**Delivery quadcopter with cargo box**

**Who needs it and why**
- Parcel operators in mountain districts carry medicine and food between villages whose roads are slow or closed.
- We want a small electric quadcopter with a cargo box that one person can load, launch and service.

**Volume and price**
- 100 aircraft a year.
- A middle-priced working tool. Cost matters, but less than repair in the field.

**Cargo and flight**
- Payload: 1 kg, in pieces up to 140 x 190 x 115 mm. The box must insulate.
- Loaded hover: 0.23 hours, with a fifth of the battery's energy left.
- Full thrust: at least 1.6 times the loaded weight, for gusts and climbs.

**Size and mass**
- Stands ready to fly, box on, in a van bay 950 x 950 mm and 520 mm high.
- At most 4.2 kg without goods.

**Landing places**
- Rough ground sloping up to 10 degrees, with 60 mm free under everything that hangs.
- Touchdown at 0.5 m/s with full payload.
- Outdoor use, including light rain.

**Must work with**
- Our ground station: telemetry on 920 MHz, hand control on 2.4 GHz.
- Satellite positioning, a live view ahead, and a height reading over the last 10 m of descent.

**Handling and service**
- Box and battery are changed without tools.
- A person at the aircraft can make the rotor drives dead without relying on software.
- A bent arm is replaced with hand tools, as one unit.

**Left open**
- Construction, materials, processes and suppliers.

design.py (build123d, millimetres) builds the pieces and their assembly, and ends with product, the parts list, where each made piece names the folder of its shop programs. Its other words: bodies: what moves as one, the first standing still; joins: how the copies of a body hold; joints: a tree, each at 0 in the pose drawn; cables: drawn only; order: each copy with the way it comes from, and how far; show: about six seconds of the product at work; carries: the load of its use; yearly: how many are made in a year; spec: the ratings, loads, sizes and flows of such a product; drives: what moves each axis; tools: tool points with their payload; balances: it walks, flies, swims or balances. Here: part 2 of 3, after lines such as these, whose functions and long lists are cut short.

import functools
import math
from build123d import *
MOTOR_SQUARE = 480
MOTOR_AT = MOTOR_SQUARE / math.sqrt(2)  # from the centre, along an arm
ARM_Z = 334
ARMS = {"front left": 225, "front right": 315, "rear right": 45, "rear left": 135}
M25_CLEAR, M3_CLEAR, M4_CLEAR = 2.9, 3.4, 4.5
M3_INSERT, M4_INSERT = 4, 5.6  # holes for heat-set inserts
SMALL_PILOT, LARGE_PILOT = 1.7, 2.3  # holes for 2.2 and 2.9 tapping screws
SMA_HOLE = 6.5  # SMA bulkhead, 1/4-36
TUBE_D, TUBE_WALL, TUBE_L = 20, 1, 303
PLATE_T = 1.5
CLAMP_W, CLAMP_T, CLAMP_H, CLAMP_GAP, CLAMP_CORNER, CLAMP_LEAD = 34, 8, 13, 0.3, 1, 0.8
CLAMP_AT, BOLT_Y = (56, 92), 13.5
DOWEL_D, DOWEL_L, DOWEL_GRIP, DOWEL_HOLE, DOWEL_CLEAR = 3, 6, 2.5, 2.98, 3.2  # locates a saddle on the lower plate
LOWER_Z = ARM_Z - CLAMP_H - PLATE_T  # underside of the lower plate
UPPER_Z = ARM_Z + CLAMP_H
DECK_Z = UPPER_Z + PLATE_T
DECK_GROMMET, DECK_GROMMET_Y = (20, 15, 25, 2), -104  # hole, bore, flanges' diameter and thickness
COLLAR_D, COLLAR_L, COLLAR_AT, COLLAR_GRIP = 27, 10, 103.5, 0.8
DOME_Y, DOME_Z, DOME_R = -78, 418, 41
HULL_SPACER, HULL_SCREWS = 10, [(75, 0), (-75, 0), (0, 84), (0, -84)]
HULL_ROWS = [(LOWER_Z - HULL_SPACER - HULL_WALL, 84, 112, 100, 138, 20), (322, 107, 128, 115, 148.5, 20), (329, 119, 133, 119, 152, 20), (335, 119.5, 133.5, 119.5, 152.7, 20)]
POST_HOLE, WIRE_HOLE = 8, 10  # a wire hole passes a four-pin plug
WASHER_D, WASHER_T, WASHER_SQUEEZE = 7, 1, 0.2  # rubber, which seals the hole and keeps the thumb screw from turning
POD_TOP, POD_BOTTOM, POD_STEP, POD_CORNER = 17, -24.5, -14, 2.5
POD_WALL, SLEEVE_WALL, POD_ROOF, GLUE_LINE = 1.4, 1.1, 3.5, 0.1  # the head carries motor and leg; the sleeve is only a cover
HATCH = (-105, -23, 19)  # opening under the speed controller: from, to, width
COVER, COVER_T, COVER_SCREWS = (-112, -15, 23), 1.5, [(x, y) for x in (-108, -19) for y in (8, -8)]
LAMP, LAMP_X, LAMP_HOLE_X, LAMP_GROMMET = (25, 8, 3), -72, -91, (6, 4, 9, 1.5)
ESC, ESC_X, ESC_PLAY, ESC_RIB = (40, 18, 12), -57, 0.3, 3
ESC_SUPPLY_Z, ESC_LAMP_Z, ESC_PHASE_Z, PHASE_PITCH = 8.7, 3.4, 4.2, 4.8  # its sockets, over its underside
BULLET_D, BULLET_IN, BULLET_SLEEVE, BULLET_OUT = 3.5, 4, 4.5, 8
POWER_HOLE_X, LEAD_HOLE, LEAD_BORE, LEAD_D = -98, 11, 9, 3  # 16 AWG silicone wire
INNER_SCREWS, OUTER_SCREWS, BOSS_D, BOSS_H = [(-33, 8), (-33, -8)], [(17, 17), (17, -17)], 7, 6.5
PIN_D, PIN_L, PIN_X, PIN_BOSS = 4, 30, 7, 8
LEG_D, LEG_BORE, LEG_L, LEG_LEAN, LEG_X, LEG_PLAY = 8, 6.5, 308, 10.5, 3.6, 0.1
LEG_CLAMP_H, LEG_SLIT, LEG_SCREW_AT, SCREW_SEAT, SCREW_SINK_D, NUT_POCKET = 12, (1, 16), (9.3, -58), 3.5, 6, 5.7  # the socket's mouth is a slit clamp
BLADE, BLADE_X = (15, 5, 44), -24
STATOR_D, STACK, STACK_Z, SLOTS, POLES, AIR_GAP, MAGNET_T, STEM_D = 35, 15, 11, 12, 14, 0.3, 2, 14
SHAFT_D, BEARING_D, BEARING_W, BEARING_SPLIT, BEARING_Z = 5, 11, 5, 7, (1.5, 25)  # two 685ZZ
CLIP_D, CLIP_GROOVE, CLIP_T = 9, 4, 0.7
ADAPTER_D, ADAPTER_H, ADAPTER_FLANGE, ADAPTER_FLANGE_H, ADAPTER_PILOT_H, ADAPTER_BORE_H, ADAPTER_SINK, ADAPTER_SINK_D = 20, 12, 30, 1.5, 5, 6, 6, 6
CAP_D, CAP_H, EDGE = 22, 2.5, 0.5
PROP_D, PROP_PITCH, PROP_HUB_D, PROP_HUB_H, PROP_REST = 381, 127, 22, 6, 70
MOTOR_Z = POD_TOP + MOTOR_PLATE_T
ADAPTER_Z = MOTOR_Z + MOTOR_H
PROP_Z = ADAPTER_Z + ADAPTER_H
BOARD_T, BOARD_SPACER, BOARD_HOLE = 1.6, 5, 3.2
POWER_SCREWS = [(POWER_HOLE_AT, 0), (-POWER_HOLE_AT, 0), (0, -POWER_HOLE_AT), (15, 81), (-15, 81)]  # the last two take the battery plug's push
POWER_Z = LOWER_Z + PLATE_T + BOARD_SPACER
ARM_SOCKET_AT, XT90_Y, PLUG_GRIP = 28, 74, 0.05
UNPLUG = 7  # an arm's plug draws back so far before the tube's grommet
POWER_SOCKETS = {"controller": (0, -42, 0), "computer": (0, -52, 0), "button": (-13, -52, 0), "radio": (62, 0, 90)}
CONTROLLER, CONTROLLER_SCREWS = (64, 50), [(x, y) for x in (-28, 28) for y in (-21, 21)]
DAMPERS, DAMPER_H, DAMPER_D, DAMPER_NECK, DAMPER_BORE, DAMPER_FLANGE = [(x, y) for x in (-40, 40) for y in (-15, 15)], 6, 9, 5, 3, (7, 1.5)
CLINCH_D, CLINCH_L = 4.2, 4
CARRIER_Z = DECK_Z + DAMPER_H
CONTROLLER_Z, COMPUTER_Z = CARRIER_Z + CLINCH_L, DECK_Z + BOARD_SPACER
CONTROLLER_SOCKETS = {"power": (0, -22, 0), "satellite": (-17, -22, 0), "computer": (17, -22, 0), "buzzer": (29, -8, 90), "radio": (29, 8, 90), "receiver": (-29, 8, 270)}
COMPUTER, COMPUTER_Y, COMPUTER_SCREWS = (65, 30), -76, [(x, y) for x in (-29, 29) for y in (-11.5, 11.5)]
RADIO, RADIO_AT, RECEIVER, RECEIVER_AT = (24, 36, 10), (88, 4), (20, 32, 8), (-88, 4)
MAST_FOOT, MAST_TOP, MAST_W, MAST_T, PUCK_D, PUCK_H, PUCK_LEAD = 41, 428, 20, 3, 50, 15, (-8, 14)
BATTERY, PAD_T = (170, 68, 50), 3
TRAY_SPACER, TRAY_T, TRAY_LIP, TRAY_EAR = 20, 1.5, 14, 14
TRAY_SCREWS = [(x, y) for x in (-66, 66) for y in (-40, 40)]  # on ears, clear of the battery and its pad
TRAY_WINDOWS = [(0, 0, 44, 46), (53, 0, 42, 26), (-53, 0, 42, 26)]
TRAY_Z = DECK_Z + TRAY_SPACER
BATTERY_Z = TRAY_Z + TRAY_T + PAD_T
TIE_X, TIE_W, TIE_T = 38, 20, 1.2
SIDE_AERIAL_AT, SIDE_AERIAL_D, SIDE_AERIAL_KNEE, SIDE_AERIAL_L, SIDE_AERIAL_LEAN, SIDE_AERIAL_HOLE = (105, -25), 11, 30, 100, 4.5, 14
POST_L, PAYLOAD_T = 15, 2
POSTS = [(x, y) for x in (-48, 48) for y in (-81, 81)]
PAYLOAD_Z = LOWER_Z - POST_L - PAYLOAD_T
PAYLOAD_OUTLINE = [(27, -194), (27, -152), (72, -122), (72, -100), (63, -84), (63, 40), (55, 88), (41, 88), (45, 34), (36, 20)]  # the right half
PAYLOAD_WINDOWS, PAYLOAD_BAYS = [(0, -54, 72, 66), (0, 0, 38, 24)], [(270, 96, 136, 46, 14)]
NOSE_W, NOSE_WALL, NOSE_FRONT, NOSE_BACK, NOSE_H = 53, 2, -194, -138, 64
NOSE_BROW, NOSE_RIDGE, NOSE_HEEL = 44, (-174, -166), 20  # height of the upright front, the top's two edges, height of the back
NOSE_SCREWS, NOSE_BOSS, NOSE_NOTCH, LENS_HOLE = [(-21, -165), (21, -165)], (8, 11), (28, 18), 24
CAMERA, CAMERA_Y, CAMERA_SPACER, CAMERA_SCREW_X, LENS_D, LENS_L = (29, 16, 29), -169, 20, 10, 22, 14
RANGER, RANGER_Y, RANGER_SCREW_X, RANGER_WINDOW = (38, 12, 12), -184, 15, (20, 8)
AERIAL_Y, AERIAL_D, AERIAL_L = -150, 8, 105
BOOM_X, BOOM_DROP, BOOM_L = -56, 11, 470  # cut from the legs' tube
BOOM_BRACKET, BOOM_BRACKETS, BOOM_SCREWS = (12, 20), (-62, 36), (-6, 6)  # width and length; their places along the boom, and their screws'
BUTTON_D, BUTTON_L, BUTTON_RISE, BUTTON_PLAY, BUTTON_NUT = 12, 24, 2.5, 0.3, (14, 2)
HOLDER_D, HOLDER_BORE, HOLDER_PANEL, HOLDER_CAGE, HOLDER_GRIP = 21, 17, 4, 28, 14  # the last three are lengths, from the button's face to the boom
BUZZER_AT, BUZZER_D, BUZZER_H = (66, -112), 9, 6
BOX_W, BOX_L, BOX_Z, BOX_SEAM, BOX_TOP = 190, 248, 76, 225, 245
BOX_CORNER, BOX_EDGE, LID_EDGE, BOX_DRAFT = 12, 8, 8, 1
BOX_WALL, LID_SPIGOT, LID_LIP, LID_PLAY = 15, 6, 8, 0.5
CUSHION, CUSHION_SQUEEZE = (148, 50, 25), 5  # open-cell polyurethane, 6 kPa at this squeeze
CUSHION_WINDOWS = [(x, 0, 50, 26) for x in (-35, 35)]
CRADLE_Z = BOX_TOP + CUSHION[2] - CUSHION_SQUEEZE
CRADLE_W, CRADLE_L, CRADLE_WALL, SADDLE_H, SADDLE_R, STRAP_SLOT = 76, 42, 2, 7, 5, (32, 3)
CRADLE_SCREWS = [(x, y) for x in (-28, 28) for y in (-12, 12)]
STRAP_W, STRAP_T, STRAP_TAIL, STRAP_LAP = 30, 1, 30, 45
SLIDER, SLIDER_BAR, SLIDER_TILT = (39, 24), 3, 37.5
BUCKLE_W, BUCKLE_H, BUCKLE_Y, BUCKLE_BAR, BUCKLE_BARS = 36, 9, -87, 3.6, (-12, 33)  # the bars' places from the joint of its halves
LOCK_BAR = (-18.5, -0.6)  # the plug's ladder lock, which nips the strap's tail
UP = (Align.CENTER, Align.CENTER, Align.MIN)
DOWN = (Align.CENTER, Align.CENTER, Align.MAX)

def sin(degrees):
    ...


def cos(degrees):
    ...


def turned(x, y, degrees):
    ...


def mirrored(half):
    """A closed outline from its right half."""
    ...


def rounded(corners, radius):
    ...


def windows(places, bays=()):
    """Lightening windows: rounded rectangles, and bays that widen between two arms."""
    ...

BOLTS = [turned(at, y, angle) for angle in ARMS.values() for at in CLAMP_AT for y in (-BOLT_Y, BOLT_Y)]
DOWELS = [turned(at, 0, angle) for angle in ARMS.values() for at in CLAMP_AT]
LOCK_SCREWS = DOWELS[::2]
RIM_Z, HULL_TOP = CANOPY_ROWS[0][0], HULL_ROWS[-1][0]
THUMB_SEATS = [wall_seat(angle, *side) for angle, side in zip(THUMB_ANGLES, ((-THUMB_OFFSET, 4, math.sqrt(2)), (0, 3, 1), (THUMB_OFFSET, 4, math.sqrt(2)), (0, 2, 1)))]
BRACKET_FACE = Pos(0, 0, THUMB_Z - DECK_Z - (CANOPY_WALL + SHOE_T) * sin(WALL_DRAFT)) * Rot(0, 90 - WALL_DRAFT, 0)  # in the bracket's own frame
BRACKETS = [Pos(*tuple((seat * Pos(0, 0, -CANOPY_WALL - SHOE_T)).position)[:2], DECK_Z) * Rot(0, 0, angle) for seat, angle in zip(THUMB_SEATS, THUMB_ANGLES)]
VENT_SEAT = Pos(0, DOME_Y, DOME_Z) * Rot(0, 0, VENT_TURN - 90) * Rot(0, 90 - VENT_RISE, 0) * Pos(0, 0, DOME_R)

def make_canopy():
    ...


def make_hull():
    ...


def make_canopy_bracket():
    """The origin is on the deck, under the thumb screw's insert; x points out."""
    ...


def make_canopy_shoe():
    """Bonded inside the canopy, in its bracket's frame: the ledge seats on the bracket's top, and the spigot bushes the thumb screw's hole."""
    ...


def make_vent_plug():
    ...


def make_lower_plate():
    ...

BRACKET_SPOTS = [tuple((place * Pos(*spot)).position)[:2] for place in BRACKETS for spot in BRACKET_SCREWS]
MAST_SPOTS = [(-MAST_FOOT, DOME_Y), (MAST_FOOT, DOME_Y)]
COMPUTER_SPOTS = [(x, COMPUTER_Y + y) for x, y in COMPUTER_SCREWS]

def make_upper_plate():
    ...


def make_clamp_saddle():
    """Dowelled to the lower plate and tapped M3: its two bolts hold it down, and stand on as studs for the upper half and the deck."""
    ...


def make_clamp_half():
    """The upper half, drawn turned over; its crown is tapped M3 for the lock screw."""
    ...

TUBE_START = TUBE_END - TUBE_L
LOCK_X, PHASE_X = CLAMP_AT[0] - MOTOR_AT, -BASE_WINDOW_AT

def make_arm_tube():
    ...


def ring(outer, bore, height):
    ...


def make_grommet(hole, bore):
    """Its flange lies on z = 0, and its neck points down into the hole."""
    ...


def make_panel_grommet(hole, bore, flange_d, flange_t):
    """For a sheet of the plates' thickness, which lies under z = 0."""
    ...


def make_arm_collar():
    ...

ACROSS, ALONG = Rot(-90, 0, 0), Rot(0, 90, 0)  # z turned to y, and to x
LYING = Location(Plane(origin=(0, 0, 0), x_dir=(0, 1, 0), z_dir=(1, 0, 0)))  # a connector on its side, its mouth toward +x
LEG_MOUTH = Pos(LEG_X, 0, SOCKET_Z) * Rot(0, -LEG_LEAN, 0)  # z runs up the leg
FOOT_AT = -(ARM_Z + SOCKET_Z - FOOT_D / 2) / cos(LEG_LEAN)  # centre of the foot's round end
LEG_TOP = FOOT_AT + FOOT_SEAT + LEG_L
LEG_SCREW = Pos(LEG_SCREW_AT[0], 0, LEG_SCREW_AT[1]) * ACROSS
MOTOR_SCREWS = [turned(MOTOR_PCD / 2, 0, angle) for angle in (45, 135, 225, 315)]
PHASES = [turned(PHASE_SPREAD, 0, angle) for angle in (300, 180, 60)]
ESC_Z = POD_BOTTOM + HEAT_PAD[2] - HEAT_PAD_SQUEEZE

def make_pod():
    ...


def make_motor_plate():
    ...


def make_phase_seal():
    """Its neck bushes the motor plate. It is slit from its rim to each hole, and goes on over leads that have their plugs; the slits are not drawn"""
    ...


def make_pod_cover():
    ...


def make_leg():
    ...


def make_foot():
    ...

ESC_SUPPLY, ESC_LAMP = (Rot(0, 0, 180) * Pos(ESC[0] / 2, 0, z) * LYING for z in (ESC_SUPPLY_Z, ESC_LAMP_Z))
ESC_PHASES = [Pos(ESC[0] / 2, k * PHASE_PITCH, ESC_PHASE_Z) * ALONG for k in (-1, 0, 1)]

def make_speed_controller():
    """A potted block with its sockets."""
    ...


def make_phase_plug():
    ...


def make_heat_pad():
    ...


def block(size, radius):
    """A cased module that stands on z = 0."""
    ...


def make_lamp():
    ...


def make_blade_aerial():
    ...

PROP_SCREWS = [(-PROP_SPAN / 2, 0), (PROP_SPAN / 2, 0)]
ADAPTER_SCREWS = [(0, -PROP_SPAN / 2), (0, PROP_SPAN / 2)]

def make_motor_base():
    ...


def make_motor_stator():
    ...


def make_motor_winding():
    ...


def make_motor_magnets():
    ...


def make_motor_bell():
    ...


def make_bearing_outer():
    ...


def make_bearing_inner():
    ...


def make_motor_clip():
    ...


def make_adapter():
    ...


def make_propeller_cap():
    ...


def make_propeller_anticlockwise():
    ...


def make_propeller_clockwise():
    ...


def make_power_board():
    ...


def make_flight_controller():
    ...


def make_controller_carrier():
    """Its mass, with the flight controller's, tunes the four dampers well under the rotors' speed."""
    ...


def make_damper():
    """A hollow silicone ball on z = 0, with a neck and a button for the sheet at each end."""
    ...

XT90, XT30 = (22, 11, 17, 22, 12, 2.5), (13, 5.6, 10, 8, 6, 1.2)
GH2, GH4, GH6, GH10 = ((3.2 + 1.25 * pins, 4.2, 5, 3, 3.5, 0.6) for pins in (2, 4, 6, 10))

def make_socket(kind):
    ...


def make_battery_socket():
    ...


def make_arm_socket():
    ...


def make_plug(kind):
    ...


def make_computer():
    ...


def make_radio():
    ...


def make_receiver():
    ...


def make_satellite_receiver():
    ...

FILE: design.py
def make_mast():
    """A bridge over the computer, which holds the satellite receiver under the dome."""
    top, knee, foot, shoulder = MAST_TOP - DECK_Z, 22, 10, PUCK_D / 2 - 6
    outer = [(MAST_FOOT + 4, 0), (MAST_FOOT + 4, knee), (shoulder, top - 1)]
    inner = [(MAST_FOOT - 4, 0), (MAST_FOOT - 4, foot), (MAST_FOOT + 4 - MAST_T, foot + 5), (MAST_FOOT + 4 - MAST_T, knee - 1), (shoulder - MAST_T, top - MAST_T)]
    with BuildPart() as mast:
        with BuildSketch(Plane.XZ):
            Polygon(*mirrored(outer), align=None)
            Polygon(*mirrored(inner), align=None, mode=Mode.SUBTRACT)
        extrude(amount=MAST_W / 2, both=True)
        with Locations((0, 0, top)):
            Cylinder(PUCK_D / 2, MAST_T, align=DOWN)
            with Locations(PUCK_LEAD):
                Cylinder(WIRE_HOLE / 2, MAST_T, align=DOWN, mode=Mode.SUBTRACT)
        with Locations((-MAST_FOOT, 0), (MAST_FOOT, 0)):
            Cylinder(LARGE_PILOT / 2, foot, align=UP, mode=Mode.SUBTRACT)
    return mast.part


TRAY_HALF = BATTERY[0] / 2 + PAD_T  # to the inside of a lip


def make_battery_tray():
    with BuildPart() as tray:
        with BuildSketch(Plane.XZ) as section:
            Rectangle(2 * (TRAY_HALF + TRAY_T), TRAY_LIP, align=(Align.CENTER, Align.MIN))
            fillet(section.vertices().group_by(Axis.Y)[0], 2 * TRAY_T)
            with Locations((0, TRAY_T + TRAY_LIP)):
                RectangleRounded(2 * TRAY_HALF, 2 * TRAY_LIP, TRAY_T, mode=Mode.SUBTRACT)
        extrude(amount=BATTERY[1] / 2, both=True)
        with BuildSketch():
            with Locations(*[(x, 0) for x, y in TRAY_SCREWS if y > 0]):
                SlotCenterToCenter(2 * TRAY_SCREWS[-1][1], TRAY_EAR, rotation=90)
        extrude(amount=TRAY_T)
        with BuildSketch():
            add(windows(TRAY_WINDOWS))
            with Locations(*TRAY_SCREWS):
                Circle(M3_CLEAR / 2)
        extrude(amount=TRAY_T, mode=Mode.SUBTRACT)
    return tray.part


def make_battery_pad():
    with BuildPart() as pad:
        with BuildSketch():
            RectangleRounded(BATTERY[0] - 6, BATTERY[1] - 2, 4)
            add(windows(TRAY_WINDOWS), mode=Mode.SUBTRACT)
        extrude(amount=PAD_T)
    return pad.part


def make_end_pad():
    with BuildPart() as pad:
        with BuildSketch():
            RectangleRounded(TRAY_LIP - 2 * TRAY_T, BATTERY[1] - 8, 2)
        extrude(amount=PAD_T)
    return pad.part


def make_battery():
    with BuildPart() as battery:
        Box(*BATTERY, align=UP)
        fillet(battery.edges(), 3)
    return battery.part


def make_battery_strap():
    """It wraps the battery and the tray; z = 0 is the tray's underside."""
    high = BATTERY_Z + BATTERY[2] - TRAY_Z
    with BuildPart() as strap:
        with BuildSketch(Plane.YZ):
            with Locations((0, high / 2)):
                RectangleRounded(BATTERY[1] + 2 * TIE_T, high + 2 * TIE_T, TIE_T + 0.1)
                Rectangle(BATTERY[1], high, mode=Mode.SUBTRACT)
        extrude(amount=TIE_W / 2, both=True)
    return strap.part


def make_bulkhead():
    """Right-angle SMA jack: it seats on z = 0, its thread points down and its cable leaves along +x."""
    with BuildPart() as jack:
        Box(8, 8, 9, align=UP)
        Cylinder(6.35 / 2, 9, align=DOWN)
        with Locations((4, 0, 5.5)):
            Cylinder(2, 12, rotation=(0, 90, 0))
    return jack.part


def make_front_aerial():
    with BuildPart() as aerial:
        Cylinder(AERIAL_D / 2, AERIAL_L, align=DOWN)
        fillet(aerial.edges().sort_by(Axis.Z)[0], AERIAL_D / 2 - 1)
        Cylinder(AERIAL_D / 2 + 0.7, 14, align=DOWN)
        Cylinder(6.35 / 2, 9, align=DOWN, mode=Mode.SUBTRACT)
    return aerial.part


def make_side_aerial():
    with BuildPart() as aerial:
        with Locations(Pos(0, 0, -SIDE_AERIAL_KNEE) * Rot(0, -SIDE_AERIAL_LEAN, 0)):
            Cylinder(SIDE_AERIAL_D / 2, SIDE_AERIAL_L, align=DOWN)
        fillet(aerial.edges().filter_by(GeomType.CIRCLE).sort_by(Axis.Z)[0], SIDE_AERIAL_D / 2 - 1)
        Cylinder(SIDE_AERIAL_D / 2 - 0.7, SIDE_AERIAL_KNEE + 1, align=DOWN)
        Cylinder(6.35 / 2, 9, align=DOWN, mode=Mode.SUBTRACT)
    return aerial.part


# ---- Nose and payload plate
PAYLOAD_TOP = PAYLOAD_Z + PAYLOAD_T
CAMERA_SPOTS = [(-CAMERA_SCREW_X, CAMERA_Y), (CAMERA_SCREW_X, CAMERA_Y)]
RANGER_SPOTS = [(-RANGER_SCREW_X, RANGER_Y), (RANGER_SCREW_X, RANGER_Y)]
BOOM_SPOTS = [(BOOM_X, y + step) for y in BOOM_BRACKETS for step in BOOM_SCREWS]
LENS_Z = CAMERA_SPACER + CAMERA[2] / 2  # over the payload plate


def make_payload_plate():
    with BuildPart() as plate:
        with BuildSketch():
            add(rounded(mirrored(PAYLOAD_OUTLINE), 3))
            add(windows([*PAYLOAD_WINDOWS, (0, RANGER_Y, *RANGER_WINDOW)], PAYLOAD_BAYS), mode=Mode.SUBTRACT)
            for spots, d in ((POSTS + NOSE_SCREWS + CAMERA_SPOTS + RANGER_SPOTS, M3_CLEAR), (CRADLE_SCREWS, M4_CLEAR), (BOOM_SPOTS, 2.4), ([(0, AERIAL_Y)], SMA_HOLE)):
                with Locations(*spots):
                    Circle(d / 2, mode=Mode.SUBTRACT)
        extrude(amount=PAYLOAD_T)
    return plate.part


def make_nose_housing():
    """Its origin is under the middle of its front face."""
    back, (ridge, nape) = NOSE_BACK - NOSE_FRONT, (y - NOSE_FRONT for y in NOSE_RIDGE)
    with BuildPart() as nose:
        with BuildSketch(Plane.YZ) as side:
            Polygon((0, 0), (back, 0), (back, NOSE_HEEL), (nape, NOSE_H), (ridge - 8, NOSE_H), (0, NOSE_BROW + 8), align=None)
            fillet(side.vertices().group_by(Axis.X)[0].sort_by(Axis.Y)[-1], 16)
            fillet(side.vertices().group_by(Axis.Y)[-1], 4)
        extrude(amount=NOSE_W / 2, both=True)
        offset(amount=-NOSE_WALL, openings=nose.faces().sort_by(Axis.Z)[0])
        chamfer([edge for face in (nose.faces().sort_by(Axis.X)[0], nose.faces().sort_by(Axis.X)[-1]) for edge in face.edges() if edge.center().Z > 1], 1)
        with Locations(*[(x, y - NOSE_FRONT) for x, y in NOSE_SCREWS]):
            Cylinder(NOSE_BOSS[0] / 2, NOSE_BOSS[1], align=UP)
            Cylinder(LARGE_PILOT / 2, NOSE_BOSS[1], align=UP, mode=Mode.SUBTRACT)
        with Locations((0, 0, LENS_Z)):
            Cylinder(LENS_HOLE / 2, 3 * NOSE_WALL, rotation=(90, 0, 0), mode=Mode.SUBTRACT)
        with Locations((0, back, 0)):
            Box(NOSE_NOTCH[0], 3 * NOSE_WALL, NOSE_NOTCH[1], align=UP, mode=Mode.SUBTRACT)
    return nose.part


def make_camera():
    with BuildPart() as camera:
        Box(*CAMERA, align=UP)
        chamfer(camera.edges().filter_by(Axis.Y), 1)
        with Locations(Pos(0, -CAMERA[1] / 2, CAMERA[2] / 2) * Rot(90, 0, 0)):
            Cylinder(LENS_D / 2, LENS_L, align=UP)
        with Locations(Pos(0, -CAMERA[1] / 2 - LENS_L, CAMERA[2] / 2) * Rot(90, 0, 0)):
            Cone(LENS_D / 2 - 5, LENS_D / 2 - 1.5, 3, align=DOWN, mode=Mode.SUBTRACT)
        with Locations((-CAMERA_SCREW_X, 0), (CAMERA_SCREW_X, 0)):
            Cylinder(3 / 2, 5, align=UP, mode=Mode.SUBTRACT)
    return camera.part


def make_rangefinder():
    with BuildPart() as ranger:
        add(block(RANGER, 2))
        with Locations((-5, 0), (5, 0)):
            Cylinder(3.5, 1, align=UP, mode=Mode.SUBTRACT)  # sending and receiving lens
        with Locations((-RANGER_SCREW_X, 0), (RANGER_SCREW_X, 0)):
            Cylinder(3 / 2, 5.5, align=UP, mode=Mode.SUBTRACT)
    return ranger.part


def make_boom_bracket():
    """It hangs under the payload plate (z = 0), and the boom is bonded into it."""
    width, length = BOOM_BRACKET
    with BuildPart() as bracket:
        with BuildSketch(Plane.XZ):
            with Locations((0, -BOOM_DROP)):
                Circle(width / 2)
            Rectangle(width, BOOM_DROP, align=(Align.CENTER, Align.MAX))
            with Locations((0, -BOOM_DROP)):
                Circle(LEG_D / 2 + GLUE_LINE, mode=Mode.SUBTRACT)
        extrude(amount=length / 2, both=True)
        with Locations(*[(0, y) for y in BOOM_SCREWS]):
            Cylinder(SMALL_PILOT / 2, BOOM_DROP - LEG_D / 2 - 1.5, align=DOWN, mode=Mode.SUBTRACT)
    return bracket.part


def make_button_holder():
    """Bonded on the boom's end, in the button's frame: z points to the tail, and the cage for nut and leads is open below, toward +y."""
    with BuildPart() as holder:
        Cylinder(HOLDER_D / 2, HOLDER_PANEL + HOLDER_CAGE, align=DOWN)
        with Locations((0, 0, -HOLDER_PANEL - HOLDER_CAGE)):
            Cone(LEG_D / 2 + 2, HOLDER_D / 2, HOLDER_GRIP, align=DOWN)
        with BuildSketch(Plane.XY.offset(-HOLDER_PANEL)):
            Circle(HOLDER_BORE / 2)
            with Locations((0, HOLDER_D / 2)):
                Rectangle(HOLDER_BORE, HOLDER_D)
        extrude(amount=-HOLDER_CAGE, mode=Mode.SUBTRACT)
        Cylinder((BUTTON_D + BUTTON_PLAY) / 2, 3 * HOLDER_PANEL, mode=Mode.SUBTRACT)
        with Locations((0, 0, -HOLDER_PANEL - HOLDER_CAGE)):
            Cylinder(LEG_D / 2 + GLUE_LINE, 3 * HOLDER_GRIP, mode=Mode.SUBTRACT)
    return holder.part


def make_arming_button():
    with BuildPart() as button:
        Cylinder(BUTTON_D / 2 + 0.5, 1.5, align=UP)
        chamfer(button.edges().sort_by(Axis.Z)[-1], 1)
        Cylinder(BUTTON_D / 2 - 2, BUTTON_RISE, align=UP)
        Cylinder(BUTTON_D / 2, BUTTON_L, align=DOWN)
    return button.part


def make_buzzer():
    with BuildPart() as buzzer:
        Cylinder(BUZZER_D / 2, BUZZER_H, align=DOWN)
        with Locations((0, 0, -BUZZER_H)):
            Cylinder(1, 1, align=UP, mode=Mode.SUBTRACT)
    return buzzer.part


# ---- Cargo
def make_cradle():
    high, slot_w, slot_h = PAYLOAD_Z - CRADLE_Z, *STRAP_SLOT
    pillar = (CRADLE_W - slot_w) / 2
    with BuildPart() as cradle:
        with BuildSketch():
            RectangleRounded(*CUSHION[:2], 3)
        extrude(amount=CRADLE_WALL)
        with BuildSketch():
            RectangleRounded(CRADLE_W, CRADLE_L, 3)
        extrude(amount=high)
        with BuildSketch(Plane.XZ):  # ribs out to the cushion's ends
            Polygon(*mirrored([(CUSHION[0] / 2 - 4, CRADLE_WALL), (CRADLE_W / 2, SADDLE_H)]), align=None)
        extrude(amount=CRADLE_WALL, both=True)
        with BuildSketch(Plane.YZ):  # the strap's slot, over a rounded saddle
            with Locations((0, CRADLE_WALL)):
                Rectangle(CUSHION[1], SADDLE_H + slot_h - CRADLE_WALL, align=(Align.CENTER, Align.MIN))
            RectangleRounded(CRADLE_L, 2 * SADDLE_H, SADDLE_R - 0.1, mode=Mode.SUBTRACT)
        extrude(amount=slot_w / 2, both=True, mode=Mode.SUBTRACT)
        with Locations((0, 0, high)):
            Box(slot_w, CRADLE_L - 2 * CRADLE_WALL, high - SADDLE_H - slot_h, align=DOWN, mode=Mode.SUBTRACT)
        with GridLocations(slot_w + pillar, 1, 2, 1):
            Box(pillar - 2 * CRADLE_WALL, CRADLE_L - 2 * CRADLE_WALL, high - 9, align=UP, mode=Mode.SUBTRACT)
        with Locations((0, 0, high)), Locations(*CRADLE_SCREWS):
            Cylinder(M4_INSERT / 2, 9, align=DOWN, mode=Mode.SUBTRACT)
    return cradle.part


def make_cushion():
    with BuildPart() as cushion:
        with BuildSketch():
            RectangleRounded(*CUSHION[:2], 3)
            add(windows(CUSHION_WINDOWS), mode=Mode.SUBTRACT)
        extrude(amount=CUSHION[2])
    return cushion.part


BOX_H = BOX_SEAM - BOX_Z


def make_box():
    """Its origin is in the middle of its rim."""
    with BuildPart() as box:
        with BuildSketch():
            RectangleRounded(BOX_W, BOX_L, BOX_CORNER)
        extrude(amount=-BOX_H, taper=BOX_DRAFT)
        fillet(box.faces().sort_by(Axis.Z)[0].edges(), BOX_EDGE)
        with BuildSketch():
            RectangleRounded(BOX_W - 2 * BOX_WALL, BOX_L - 2 * BOX_WALL, BOX_CORNER - 4)
        extrude(amount=BOX_WALL - BOX_H, taper=BOX_DRAFT, mode=Mode.SUBTRACT)
        fillet(box.faces().filter_by(Axis.Z).sort_by(Axis.Z)[1].edges(), 4)
    return box.part


def make_lid():
    with BuildPart() as lid:
        with BuildSketch():
            RectangleRounded(BOX_W, BOX_L, BOX_CORNER)
        extrude(amount=BOX_TOP - BOX_SEAM, taper=BOX_DRAFT)
        fillet(lid.faces().sort_by(Axis.Z)[-1].edges(), LID_EDGE)
        with BuildSketch():
            RectangleRounded(BOX_W - 2 * (BOX_WALL + LID_PLAY), BOX_L - 2 * (BOX_WALL + LID_PLAY), BOX_CORNER - 4)
        extrude(amount=-LID_SPIGOT, taper=3)
        with BuildSketch(Plane.XY.offset(-LID_SPIGOT)):
            RectangleRounded(BOX_W - 2 * (BOX_WALL + LID_LIP), BOX_L - 2 * (BOX_WALL + LID_LIP), BOX_CORNER - 6)
        extrude(amount=LID_SPIGOT + BOX_TOP - BOX_SEAM - BOX_WALL, taper=3, mode=Mode.SUBTRACT)
    return lid.part


BUCKLE_Z = BOX_Z - BUCKLE_H / 2
LID_CORNER = (BOX_L / 2 - LID_EDGE, BOX_TOP - LID_EDGE)
SLIDER_AT = (-LID_CORNER[0] - (LID_EDGE + SLIDER_BAR) * cos(SLIDER_TILT), LID_CORNER[1] + (LID_EDGE + SLIDER_BAR) * sin(SLIDER_TILT))  # its middle bar


def tangent(one, two):
    """The direction and the two ends of the straight between two bends."""
    (a, r), (b, s) = one, two
    way = math.atan2(b[1] - a[1], b[0] - a[0]) - math.asin((s - r) / math.dist(a, b))
    return way, [(c[0] + q * math.sin(way), c[1] - q * math.cos(way)) for c, q in (one, two)]


def strap_run():
    """The strap's middle line in y and z: its straights, and the bends between them as (centre, radius), anticlockwise if positive.

    It is listed from its free tail, which is tucked through the slider. The tail runs down to the ladder lock in the buckle's plug; from there
    the strap goes up through the slider, over the cradle's saddle and round the box. Only its last end is sewn, round the bar of the socket.
    A pull of 70 N on the tail leaves about 90 N in the strap, which carries the loaded box and presses it on the cushion with 30 N.
    """
    half, foot = STRAP_T / 2, (BOX_L / 2 - (BOX_H - BOX_EDGE) * sin(BOX_DRAFT) - BOX_EDGE, BOX_Z + BOX_EDGE)
    front, rear, bar = BUCKLE_Y + BUCKLE_BARS[0], BUCKLE_Y + BUCKLE_BARS[1], BUCKLE_BAR / 2 + half
    saddle, lap_z = (CRADLE_L / 2 - SADDLE_R, CRADLE_Z + SADDLE_H - SADDLE_R), BUCKLE_Z + bar
    layer, nose_foot = STRAP_T + 0.05, (-foot[0], foot[1])
    over_slider, over_saddle = (SLIDER_AT, -SLIDER_BAR / 2 - half), ((-saddle[0], saddle[1]), -SADDLE_R - half)
    rise, (start, _) = tangent(over_slider, over_saddle)
    tip = [a + b for a, b in zip(start, turned(STRAP_TAIL, layer, math.degrees(rise)))]
    bends = [(tip, 0), (SLIDER_AT, SLIDER_BAR / 2 + half + layer), (nose_foot, BOX_EDGE + half + layer), ((BUCKLE_Y + LOCK_BAR[0], BUCKLE_Z + LOCK_BAR[1]), -bar), ((front, BUCKLE_Z), bar),
             (nose_foot, -BOX_EDGE - half), over_slider, over_saddle, (saddle, -SADDLE_R - half), (LID_CORNER, -LID_EDGE - half), (foot, -BOX_EDGE - half), ((rear, BUCKLE_Z), bar),
             ((rear + 14, lap_z - 0.9 - SADDLE_R), -SADDLE_R), ((rear + 14 + STRAP_LAP, lap_z - 0.45), 0)]
    return [tangent(*pair)[1] for pair in zip(bends, bends[1:])], bends[1:-1]


def make_cargo_strap():
    straights, _ = strap_run()

    def edge(side):
        lines = [[Vector(0, *p) + Vector(0, a[1] - b[1], b[0] - a[0]).normalized() * side * STRAP_T / 2 for p in (a, b)] for a, b in straights]
        arcs = [Edge.make_tangent_arc(one[1], one[1] - one[0], two[0]) for one, two in zip(lines, lines[1:])]
        return [Edge.make_line(*line) for line in lines] + arcs, lines[0][0], lines[-1][1]

    (left, a, b), (right, c, d) = edge(1), edge(-1)
    with BuildPart() as strap:
        extrude(Face(Wire([*left, *right, Edge.make_line(a, c), Edge.make_line(b, d)])), STRAP_W / 2, both=True)
    return strap.part


def make_slider():
    with BuildPart() as slider:
        with BuildSketch():
            RectangleRounded(*SLIDER, 3)
            with GridLocations(1, (SLIDER[1] - SLIDER_BAR) / 2, 1, 2):
                Rectangle(STRAP_W + 1, (SLIDER[1] - 3 * SLIDER_BAR) / 2, mode=Mode.SUBTRACT)
        extrude(amount=-SLIDER_BAR)
        Cylinder(SLIDER_BAR / 2 - 0.02, STRAP_W + 2, rotation=(0, 90, 0))  # the middle bar stands proud of the frame
    return slider.part


def buckle_eye(bar, reach):
    """The cheeks and the round bar that carry the strap."""
    with BuildPart(mode=Mode.PRIVATE) as eye:
        with Locations((0, bar - reach / 2)), GridLocations((BUCKLE_W + STRAP_W + 1) / 2, 1, 2, 1):
            Box((BUCKLE_W - STRAP_W - 1) / 2, abs(reach) + 2 * BUCKLE_BAR, BUCKLE_H - 2)
        with Locations((0, bar)):
            Cylinder(BUCKLE_BAR / 2, STRAP_W + 2, rotation=(0, 90, 0))
    return eye.part


def make_buckle_socket():
    length = BUCKLE_BARS[1] - 6
    with BuildPart() as socket:
        Box(BUCKLE_W, length, BUCKLE_H, align=(Align.CENTER, Align.MIN, Align.CENTER))
        chamfer(socket.edges().filter_by(Axis.Y), 1)
        Box(BUCKLE_W - 6, length - 2, BUCKLE_H - 3, align=(Align.CENTER, Align.MIN, Align.CENTER), mode=Mode.SUBTRACT)
        with Locations((-BUCKLE_W / 2 - 3, 14), (BUCKLE_W / 2 + 3, 14)):
            Cylinder(9, BUCKLE_H, mode=Mode.SUBTRACT)  # bays for the fingers
        add(buckle_eye(BUCKLE_BARS[1], 5))
    return socket.part


def make_buckle_plug():
    with BuildPart() as plug:
        Box(BUCKLE_W, 6, BUCKLE_H, align=(Align.CENTER, Align.MAX, Align.CENTER))
        chamfer(plug.edges().filter_by(Axis.Y), 1)
        with BuildSketch():
            for side in (-1, 1):  # the sprung prongs
                add(Face(Wire.make_polygon([(side * x, y) for x, y in [(12, 0), (14.8, 0), (14.8, 7.5), (17, 8.5), (16.5, 14), (12, 22), (10, 22)][::side]])))
            Rectangle(4, 20, align=(Align.CENTER, Align.MIN))
        extrude(amount=BUCKLE_H / 2 - 1.7, both=True)
        add(buckle_eye(BUCKLE_BARS[0], -5))
        with Locations((0, *LOCK_BAR)):
            with GridLocations((BUCKLE_W + STRAP_W + 1) / 2, 1, 2, 1):
                Box((BUCKLE_W - STRAP_W - 1) / 2, 2 * BUCKLE_BAR, BUCKLE_H - 2 + 2 * LOCK_BAR[1])
            Cylinder(BUCKLE_BAR / 2, STRAP_W + 2, rotation=(0, 90, 0))
    return plug.part


# ---- Standard parts
def screw(d, length, head_d, head_h, key, crown):
    """A screw with a hexagon socket, or with a cross recess if it has no key."""
    with BuildPart() as part:
        Cylinder(head_d / 2, head_h, align=UP)
        (chamfer if crown < head_h / 3 else fillet)(part.edges().sort_by(Axis.Z)[-1], crown)
        Cylinder(d / 2, length, align=DOWN)
        chamfer(part.edges().sort_by(Axis.Z)[0], 0.12 * d)
        with BuildSketch(Plane.XY.offset(head_h)):
            if key:
                RegularPolygon(key / 2, 6, major_radius=False)
            else:
                Rectangle(d, d / 4)
                Rectangle(d / 4, d)
        extrude(amount=-0.55 * head_h, mode=Mode.SUBTRACT)
    return part.part


def make_cap_screw(length):
    return screw(3, length, 5.5, 3, 2.5, 0.3)


def make_button_screw(d, length):
    return screw(d, length, 1.9 * d, 0.55 * d, 0.5 * d + 0.5, 0.46 * d)


def make_hexagon_screw(length):
    with BuildPart() as part:
        add(make_standoff(3, 5.5, 2))
        with Locations((0, 0, 2)):
            Cylinder(3 / 2, length + 2, align=DOWN)
        chamfer(part.edges().group_by(Axis.Z)[0], 0.36)
    return part.part


def make_tapping_screw(d, length):
    return screw(d, length, 1.9 * d, 0.83 * d, 0, 0.4 * d)


def make_thumb_screw():
    with BuildPart() as part:
        with Locations((0, 0, 5)):
            Cylinder(6, 2.5, align=UP)
            with PolarLocations(6, 24):
                Box(0.6, 0.6, 6, rotation=(0, 0, 45), mode=Mode.SUBTRACT)
        Cylinder(3, 5, align=UP)
        Cylinder(3 / 2, 8, align=DOWN)
    return part.part


def make_lock_nut():
    with BuildPart() as nut:
        with BuildSketch():
            RegularPolygon(5.5 / 2, 6, major_radius=False)
        extrude(amount=2.4)
        Cone(2.6, 2.2, 4, align=UP)
        Hole(3 / 2)
    return nut.part


def make_insert(d, outside, length):
    with BuildPart() as insert:
        Cylinder(outside / 2, length, align=DOWN)
        Hole(d / 2)
    return insert.part


def make_nut(d, flats, high):
    with BuildPart() as nut:
        with BuildSketch():
            RegularPolygon(flats / 2, 6, major_radius=False)
        extrude(amount=high)
        Hole(d / 2)
    return nut.part


def make_standoff(d, flats, length):
    with BuildPart() as standoff:
        Cylinder(0.59 * flats, length, align=UP)
        chamfer(standoff.edges().filter_by(GeomType.CIRCLE), 0.08 * flats)
        with BuildSketch():
            RegularPolygon(flats / 2, 6, major_radius=False, rotation=30)
        extrude(amount=length, mode=Mode.INTERSECT)
        Hole(d / 2)
    return standoff.part


def make_stud_standoff(d, flats, length=BOARD_SPACER):
    """A standoff on z = 0, tapped 6 deep at most, with its stud down through the plate."""
    with BuildPart() as standoff:
        add(make_standoff(d, flats, length))
        Cylinder(d / 2, max(length - 6, 1), align=UP)
        Cylinder(d / 2, 6, align=DOWN)
        chamfer(standoff.edges().group_by(Axis.Z)[0], 0.3)
    return standoff.part


def make_dowel(d, length):
    with BuildPart() as dowel:
        Cylinder(d / 2, length, align=UP)
        chamfer(dowel.edges().filter_by(GeomType.CIRCLE), d / 10)
    return dowel.part


# ---- Places
ARM_AT = [Rot(0, 0, angle) * Pos(0, 0, ARM_Z) for angle in ARMS.values()]
POD_AT = [arm * Pos(MOTOR_AT, 0) for arm in ARM_AT]
MOTORS = [pod * Pos(0, 0, MOTOR_Z) for pod in POD_AT]
ROTORS = [Pos(*turned(MOTOR_AT, 0, angle), ARM_Z) * Rot(0, 0, PROP_REST if k % 2 else 180 - PROP_REST) for k, angle in enumerate(ARMS.values())]
OVER = Rot(180, 0, 0)  # upside down
ESC_AT = [pod * Pos(ESC_X, 0, ESC_Z) for pod in POD_AT]
POWER_TOP, CONTROLLER_TOP = POWER_Z + BOARD_T, CONTROLLER_Z + BOARD_T
ARM_PLUGS = [Rot(0, 0, angle) * Pos(ARM_SOCKET_AT + XT30[2] / 2, 0, POWER_TOP + XT30[1] / 2) * LYING for angle in ARMS.values()]
BATTERY_PLUG = Pos(0, XT90_Y, POWER_TOP + XT90[2])
UPRIGHT = {name: Pos(x, y, POWER_TOP + GH4[2]) * Rot(0, 0, angle) for name, (x, y, angle) in POWER_SOCKETS.items()}
SIDEWAYS = {name: Pos(x, y, CONTROLLER_TOP + GH4[1] / 2) * Rot(0, 0, angle - 90) * Pos(GH4[2] / 2, 0) * LYING for name, (x, y, angle) in CONTROLLER_SOCKETS.items()}
SMALL_SIDEWAYS = [place for name, place in SIDEWAYS.items() if name != "power"]
BULKHEADS = [Pos(0, AERIAL_Y, PAYLOAD_TOP) * Rot(0, 0, 90), Pos(*SIDE_AERIAL_AT, DECK_Z) * Rot(0, 0, 180)]
SMA_NUT_H = 1.6
BUTTON_FACE = (BOOM_X, (MOTOR_SQUARE + PROP_D) / 2 - BUTTON_RISE, PAYLOAD_Z - BOOM_DROP)  # the button ends level with the discs' outer edge
BOOM_START = BUTTON_FACE[1] - HOLDER_PANEL - HOLDER_CAGE - BOOM_L


def at(spots, z, turn=Rot(0, 0, 0)):
    return [Pos(x, y, z) * turn for x, y in spots]


def each(frames, places):
    return [frame * place for frame in frames for place in places]


def copies(piece, places):
    return [place * piece for place in places]


if __name__ == "__main__":
    adapter, short_screw, lock_nut, insert = make_adapter(), make_button_screw(3, 6), make_lock_nut(), make_insert(3, M3_INSERT, 4)
    small_tapping, large_tapping, small_socket, wide_socket = make_tapping_screw(2.2, 6.5), make_tapping_screw(2.9, 9.5), make_socket(GH4), make_socket(GH10)
    assembly = Compound(children=[
        Pos(0, 0, LOWER_Z) * make_lower_plate(),  # Lower plate-1
        Pos(0, 0, UPPER_Z) * make_upper_plate(),  # Upper plate-1
        *copies(make_clamp_saddle(), each(ARM_AT, [Pos(x, 0) for x in CLAMP_AT])),  # Clamp saddle
        *copies(make_clamp_half(), each(ARM_AT, [Pos(x, 0) * OVER for x in CLAMP_AT])),  # Clamp half
        *copies(make_dowel(DOWEL_D, DOWEL_L), at(DOWELS, ARM_Z - CLAMP_H + DOWEL_GRIP - DOWEL_L)),  # Dowel
        *copies(make_hexagon_screw(35), at(BOLTS, LOWER_Z, OVER)),  # Clamp bolt
        *copies(lock_nut, at(BOLTS, DECK_Z)),  # Clamp nut
        *copies(make_button_screw(3, 8), at(LOCK_SCREWS, DECK_Z)),  # Lock screw
        *copies(make_stud_standoff(3, 5.5, POST_L), at(POSTS, LOWER_Z, OVER)),  # Payload post
        *copies(lock_nut, at(POSTS, LOWER_Z + PLATE_T)),  # Post nut
        Pos(0, DECK_GROMMET_Y, DECK_Z) * make_panel_grommet(*DECK_GROMMET),  # Deck grommet-1
        Pos(0, 0, HULL_TOP) * make_hull(),  # Hull-1
        *copies(make_standoff(3, 5.5, HULL_SPACER), at(HULL_SCREWS, LOWER_Z - HULL_SPACER)),  # Hull standoff
        *copies(short_screw, at(HULL_SCREWS, LOWER_Z + PLATE_T) + at(HULL_SCREWS, HULL_ROWS[0][0], OVER)),  # Hull screw
        Pos(0, 0, RIM_Z) * make_canopy(),  # Canopy-1
        VENT_SEAT * make_vent_plug(),  # Vent plug-1
        *copies(make_canopy_bracket(), BRACKETS),  # Canopy bracket
        *copies(make_canopy_shoe(), BRACKETS),  # Canopy shoe
        *copies(insert, each(BRACKETS, [BRACKET_FACE])),  # Bracket insert
        *copies(large_tapping, at(BRACKET_SPOTS + MAST_SPOTS, UPPER_Z, OVER)),  # Deck screw
        *copies(ring(WASHER_D, 3, WASHER_T), THUMB_SEATS),  # Thumb washer
        *copies(make_thumb_screw(), each(THUMB_SEATS, [Pos(0, 0, WASHER_T - WASHER_SQUEEZE)])),  # Thumb screw
        *copies(make_arm_tube(), POD_AT),  # Arm tube
        *copies(make_arm_collar(), each(ARM_AT, [Pos(COLLAR_AT, 0) * ALONG])),  # Arm collar
        *copies(make_grommet(TUBE_D - 2 * TUBE_WALL, 15), each(POD_AT, [Pos(TUBE_START, 0) * ALONG * OVER])),  # Tube grommet
        *copies(make_dowel(PIN_D, PIN_L), each(POD_AT, [Pos(PIN_X, -PIN_L / 2) * ACROSS])),  # Pod pin
        *copies(make_pod(), POD_AT),  # Pod
        *copies(insert, each(POD_AT, at(INNER_SCREWS + OUTER_SCREWS, POD_TOP))),  # Pod insert
        *copies(make_motor_plate(), each(POD_AT, [Pos(0, 0, POD_TOP)])),  # Motor plate
        *copies(make_phase_seal(), each(POD_AT, [Pos(PHASE_X, 0, POD_TOP)])),  # Phase seal
        *copies(make_grommet(LEAD_HOLE, LEAD_BORE), each(POD_AT, [OVER * Pos(POWER_HOLE_X, 0, TUBE_D / 2)])),  # Supply grommet
        *copies(make_cap_screw(6), each(POD_AT, at(INNER_SCREWS + OUTER_SCREWS, MOTOR_Z))),  # Plate screw
        *copies(short_screw, each(POD_AT, at(MOTOR_SCREWS, POD_TOP, OVER))),  # Motor screw
        *copies(make_pod_cover(), each(POD_AT, [Pos(0, 0, POD_BOTTOM - COVER_T)])),  # Pod cover
        *copies(small_tapping, each(POD_AT, at(COVER_SCREWS, POD_BOTTOM - COVER_T, OVER))),  # Cover screw
        *copies(make_speed_controller(), ESC_AT),  # Speed controller
        *copies(make_heat_pad(), each(POD_AT, [Pos(ESC_X, 0, POD_BOTTOM)])),  # Heat pad
        *copies(make_phase_plug(), each(ESC_AT, ESC_PHASES)),  # Phase plug
        *copies(make_panel_grommet(*LAMP_GROMMET), each(POD_AT, [Pos(LAMP_HOLE_X, 0, POD_BOTTOM)])),  # Lamp grommet
        *copies(make_lamp(), each(POD_AT, [Pos(LAMP_X, 0, POD_BOTTOM - COVER_T) * OVER])),  # Lamp
        POD_AT[0] * Pos(BLADE_X, 0, POD_BOTTOM - COVER_T) * OVER * make_blade_aerial(),  # Blade aerial-1
        *copies(make_leg(), each(POD_AT, [LEG_MOUTH * Pos(0, 0, LEG_TOP - LEG_L)])),  # Leg
        *copies(make_foot(), each(POD_AT, [LEG_MOUTH * Pos(0, 0, FOOT_AT)])),  # Foot
        *copies(make_cap_screw(12), each(POD_AT, [LEG_SCREW * Pos(0, 0, -SCREW_SEAT) * OVER])),  # Leg screw
        *copies(lock_nut, each(POD_AT, [LEG_SCREW * Pos(0, 0, SCREW_SEAT) * Rot(0, 0, 30)])),  # Leg nut
        *copies(make_motor_base(), MOTORS),  # Motor base
        *copies(make_motor_stator(), MOTORS),  # Motor stator
        *copies(make_motor_winding(), MOTORS),  # Motor winding
        *copies(make_bearing_outer(), each(MOTORS, [Pos(0, 0, z) for z in BEARING_Z])),  # Bearing outer ring

        *copies(make_bearing_inner(), each(MOTORS, [Pos(0, 0, z) for z in BEARING_Z])),  # Bearing inner ring
        *copies(make_motor_bell(), each(ROTORS, [Pos(0, 0, MOTOR_Z)])),  # Motor bell
        *copies(make_motor_magnets(), each(ROTORS, [Pos(0, 0, MOTOR_Z)])),  # Motor magnets
        *copies(make_motor_clip(), each(ROTORS, [Pos(0, 0, MOTOR_Z + BEARING_Z[0] - CLIP_T)])),  # Motor clip
        *copies(adapter, each(ROTORS[0::2], [Pos(0, 0, ADAPTER_Z)])),  # Blue adapter
        *copies(adapter, each(ROTORS[1::2], [Pos(0, 0, ADAPTER_Z)])),  # Silver adapter
        *copies(make_cap_screw(10), each(ROTORS, at(ADAPTER_SCREWS, PROP_Z - ADAPTER_SINK))),  # Adapter screw
        *copies(make_propeller_anticlockwise(), each(ROTORS[0::2], [Pos(0, 0, PROP_Z)])),  # Anticlockwise propeller
        *copies(make_propeller_clockwise(), each(ROTORS[1::2], [Pos(0, 0, PROP_Z)])),  # Clockwise propeller
        *copies(make_propeller_cap(), each(ROTORS, [Pos(0, 0, PROP_Z + PROP_HUB_H)])),  # Propeller cap
        *copies(make_button_screw(3, 16), each(ROTORS, at(PROP_SCREWS, PROP_Z + PROP_HUB_H + CAP_H))),  # Propeller screw
        Pos(0, 0, POWER_Z) * make_power_board(),  # Power board-1
        Pos(0, 0, CONTROLLER_Z) * make_flight_controller(),  # Flight controller-1
        Pos(0, 0, CARRIER_Z) * make_controller_carrier(),  # Controller carrier-1
        *copies(make_damper(), at(DAMPERS, DECK_Z)),  # Damper
        *copies(ring(CLINCH_D, 3, CLINCH_L), at(CONTROLLER_SCREWS, CARRIER_Z)),  # Carrier standoff
        *copies(make_stud_standoff(3, 5.5), at(POWER_SCREWS, LOWER_Z + PLATE_T)),  # Board standoff
        *copies(lock_nut, at(POWER_SCREWS, LOWER_Z, OVER)),  # Board nut
        *copies(make_button_screw(3, 5), at(POWER_SCREWS, POWER_TOP) + at(CONTROLLER_SCREWS, CONTROLLER_TOP)),  # Board screw
        BATTERY_PLUG * make_battery_socket(),  # Battery socket-1
        BATTERY_PLUG * make_plug(XT90),  # Battery plug-1
        *copies(make_arm_socket(), ARM_PLUGS),  # Arm socket
        *copies(make_plug(XT30), ARM_PLUGS + each(ESC_AT, [ESC_SUPPLY])),  # Arm plug
        *copies(wide_socket, [UPRIGHT["controller"], SIDEWAYS["power"]]),  # Wide socket
        *copies(make_plug(GH10), [UPRIGHT["controller"], SIDEWAYS["power"]]),  # Wide plug
        *copies(small_socket, [UPRIGHT["button"], *SMALL_SIDEWAYS]),  # Small socket
        *copies(make_plug(GH4), [UPRIGHT["button"], *SMALL_SIDEWAYS]),  # Small plug
        UPRIGHT["computer"] * make_socket(GH6),  # Six-pin socket-1
        UPRIGHT["computer"] * make_plug(GH6),  # Six-pin plug-1
        UPRIGHT["radio"] * make_socket(GH2),  # Two-pin socket-1
        *copies(make_plug(GH2), [*each(ESC_AT, [ESC_LAMP]), UPRIGHT["radio"]]),  # Two-pin plug
        Pos(0, COMPUTER_Y, COMPUTER_Z) * make_computer(),  # Mission computer-1
        *copies(make_stud_standoff(2.5, 5), at(COMPUTER_SPOTS, DECK_Z)),  # Computer standoff
        *copies(make_nut(2.5, 5, 2), at(COMPUTER_SPOTS, UPPER_Z, OVER)),  # Computer nut
        *copies(make_button_screw(2.5, 5), at(COMPUTER_SPOTS, COMPUTER_Z + BOARD_T)),  # Computer screw
        Pos(*RADIO_AT, DECK_Z) * make_radio(),  # Telemetry radio-1
        Pos(*RECEIVER_AT, DECK_Z) * make_receiver(),  # Control receiver-1
        Pos(0, DOME_Y, DECK_Z) * make_mast(),  # Mast-1
        Pos(0, DOME_Y, MAST_TOP) * make_satellite_receiver(),  # Satellite receiver-1
        *copies(make_bulkhead(), BULKHEADS),  # Aerial jack
        *copies(make_nut(6.35, 8, SMA_NUT_H), [Pos(0, AERIAL_Y, PAYLOAD_Z) * OVER, Pos(*SIDE_AERIAL_AT, UPPER_Z) * OVER]),  # Jack nut
        Pos(0, AERIAL_Y, PAYLOAD_Z - SMA_NUT_H) * make_front_aerial(),  # Front aerial-1
        Pos(*SIDE_AERIAL_AT, UPPER_Z - SMA_NUT_H) * make_side_aerial(),  # Side aerial-1
        *copies(make_stud_standoff(3, 5.5, TRAY_SPACER), at(TRAY_SCREWS, DECK_Z)),  # Tray spacer
        *copies(lock_nut, at(TRAY_SCREWS, UPPER_Z, OVER)),  # Tray nut
        *copies(short_screw, at(TRAY_SCREWS, TRAY_Z + TRAY_T)),  # Tray screw
        Pos(0, 0, TRAY_Z) * make_battery_tray(),  # Battery tray-1
        Pos(0, 0, TRAY_Z + TRAY_T) * make_battery_pad(),  # Battery pad-1
        *copies(make_end_pad(), [Rot(0, 0, angle) * Pos(BATTERY[0] / 2, 0, TRAY_Z + TRAY_LIP / 2 + TRAY_T) * ALONG for angle in (0, 180)]),  # End pad
        Pos(0, 0, BATTERY_Z) * make_battery(),  # Battery-1
        *copies(make_battery_strap(), at([(-TIE_X, 0), (TIE_X, 0)], TRAY_Z)),  # Battery strap
        Pos(0, 0, PAYLOAD_Z) * make_payload_plate(),  # Payload plate-1
        *copies(short_screw, at(POSTS + RANGER_SPOTS, PAYLOAD_Z, OVER)),  # Payload screw
        Pos(0, NOSE_FRONT, PAYLOAD_TOP) * make_nose_housing(),  # Nose housing-1
        *copies(large_tapping, at(NOSE_SCREWS, PAYLOAD_Z, OVER)),  # Nose screw
        Pos(0, CAMERA_Y, PAYLOAD_TOP + CAMERA_SPACER) * make_camera(),  # Camera-1
        *copies(ring(6, 3.2, CAMERA_SPACER), at(CAMERA_SPOTS, PAYLOAD_TOP)),  # Camera spacer
        *copies(make_button_screw(3, 25), at(CAMERA_SPOTS, PAYLOAD_Z, OVER)),  # Camera screw
        Pos(0, RANGER_Y, PAYLOAD_TOP) * make_rangefinder(),  # Rangefinder-1
        Pos(BOOM_X, BOOM_START, BUTTON_FACE[2]) * ACROSS * ring(LEG_D, LEG_BORE, BOOM_L),  # Boom-1
        *copies(make_boom_bracket(), [Pos(BOOM_X, y, PAYLOAD_Z) for y in BOOM_BRACKETS]),  # Boom bracket
        *copies(small_tapping, at(BOOM_SPOTS, PAYLOAD_TOP)),  # Boom screw
        Pos(*BUTTON_FACE) * ACROSS * make_button_holder(),  # Button holder-1
        Pos(*BUTTON_FACE) * ACROSS * make_arming_button(),  # Arming button-1
        Pos(*BUTTON_FACE) * Pos(0, -HOLDER_PANEL) * Rot(90, 0, 0) * make_nut(BUTTON_D, *BUTTON_NUT),  # Button nut-1
        Pos(*BUZZER_AT, PAYLOAD_Z) * make_buzzer(),  # Buzzer-1
        Pos(0, 0, CRADLE_Z) * make_cradle(),  # Cradle-1
        *copies(make_insert(4, M4_INSERT, 6), at(CRADLE_SCREWS, PAYLOAD_Z)),  # Cradle insert
        *copies(make_button_screw(4, 8), at(CRADLE_SCREWS, PAYLOAD_TOP)),  # Cradle screw
        Pos(0, 0, BOX_TOP - CUSHION_SQUEEZE) * make_cushion(),  # Cushion-1
        Pos(0, 0, BOX_SEAM) * make_box(),  # Box-1
        Pos(0, 0, BOX_SEAM) * make_lid(),  # Lid-1
        make_cargo_strap(),  # Cargo strap-1
        Pos(0, *SLIDER_AT) * Rot(90 - SLIDER_TILT, 0, 0) * make_slider(),  # Strap slider-1
        Pos(0, BUCKLE_Y, BUCKLE_Z) * make_buckle_socket(),  # Buckle socket-1
        Pos(0, BUCKLE_Y, BUCKLE_Z) * make_buckle_plug(),  # Buckle plug-1
    ])


# ---- The product
def named(piece, *numbers):
    return [f"{piece}-{n}" for n in numbers]


def first(piece, count, skip=0):
    return named(piece, *range(skip + 1, skip + count + 1))


def of_arm(k, piece, count=1):
    return first(piece, count, k * count)


def of_rotor(k):
    """The adapter and the propeller of arm k: the two diagonals turn against each other."""
    return [f"{piece}-{k // 2 + 1}" for piece in (("Silver adapter", "Clockwise propeller") if k % 2 else ("Blue adapter", "Anticlockwise propeller"))]


def made(folder, material, finish, **more):
    return {"folder": folder, "material": material, "finish": finish, **more}


def bought(name, material, finish, grams, **more):
    return {"bought": name, "material": material, "finish": finish, "grams": grams, **more}


def standard(name, finish="stainless steel"):
    return {"bought": name, "finish": finish}


def thread(d, spots, start, end, male=False):
    return [{"male": male, "d": d, "pitch": {2.5: 0.45, 3: 0.5, 4: 0.7, 6.35: 0.706, 12: 0.75}[d], "from": [x, y, start], "to": [x, y, end]} for x, y in spots]


def way(place, axis=(0, 0, 1)):
    return [round(v, 4) for v in (place * Pos(*axis)).position - place.position]


def put(names, toward=None, travel=30):
    return {"put": names, **({"from": list(toward), "travel": travel} if toward else {})}


def plug_in(name, socket_place, back=UNPLUG, *then):
    """A plug is brought in front of a socket that lies on its side, from above unless other moves are given, and is pushed in."""
    return {"put": [name], "path": [way(socket_place, (0, 0, back)), *(then or [[0, 0, 120]])]}


def cable(d, finish, corners, frame=Pos(0, 0, 0)):
    """A lead through these corners, each rounded to a little over three diameters."""
    points = [p if isinstance(p, Location) else frame * Pos(*p) for p in corners]
    points = [p.position for p in points]
    through = [(points[0], (points[1] - points[0]).normalized())]
    for a, b, c in zip(points, points[1:], points[2:]):
        come, go = (b - a).normalized(), (c - b).normalized()
        angle, radius = math.radians(come.get_angle(go)), 3.15 * d
        reach, middle = radius * math.tan(angle / 2), b + (go - come).normalized() * radius * (1 / math.cos(angle / 2) - 1)
        through += [(b - come * reach, come), *[(middle, (come + go).normalized())] * (angle > 1), (b + go * reach, go)]
    through.append((points[-1], (points[-1] - points[-2]).normalized()))
    kept = [one for one, two in zip(through, through[1:]) if (one[0] - two[0]).length > 0.3] + through[-1:]
    return {"d": d, "finish": finish, "through": [["frame", [round(v, 2) for v in p], [round(v, 3) for v in t]] for p, t in kept]}


def arm_cables(pod):
    start, low, high = ARM_SOCKET_AT + XT30[2] / 2 + XT30[3] - MOTOR_AT, POWER_TOP + XT30[1] / 2 - ARM_Z, 4
    near, far, riser, lamp = ESC_X - ESC[0] / 2, ESC_X + ESC[0] / 2, POWER_HOLE_X - 1, POD_BOTTOM - COVER_T - LAMP[2] + 0.7
    supply_z, lamp_z, phase_z = (ESC_Z + z for z in (ESC_SUPPLY_Z, ESC_LAMP_Z, ESC_PHASE_Z))
    waves = [(start + 70 + 20 * k, high * (-1) ** k) for k in range(5)]  # slack, which lets the plugs at both ends be drawn
    supply = [cable(d, finish, [(start, y, low), (start + 50, y, low), *[(x, y, z) for x, z in waves], (riser, y, high), (riser, y, supply_z), (near - XT30[3], y, supply_z)], pod)
              for d, finish, y in ((LEAD_D, "red silicone", -2.4), (LEAD_D, "black silicone", 0.6), (1.8, "white silicone", 3))]
    phases = [cable(LEAD_D, finish, [(far + BULLET_OUT, k * PHASE_PITCH, phase_z), (PHASE_X + x, y, phase_z), (PHASE_X + x, y, MOTOR_Z + STACK_Z - 3)], pod)
              for k, (x, y), finish in zip((-1, 0, 1), PHASES, ("red silicone", "yellow silicone", "black silicone"))]
    loop = [(near - GH2[3], 0), (near - 7, 0), (near - 12, 7), (HATCH[0] + 3, 7), (HATCH[0] + 3, -7.5), (LAMP_HOLE_X, -7.5), (LAMP_HOLE_X, 0)]  # lets the cover hang 40 mm down
    return [*supply, *phases, cable(1.1, "black silicone", [*[(x, y, lamp_z) for x, y in loop], (LAMP_HOLE_X, 0, lamp), (LAMP_X - LAMP[0] / 2, 0, lamp)], pod)]
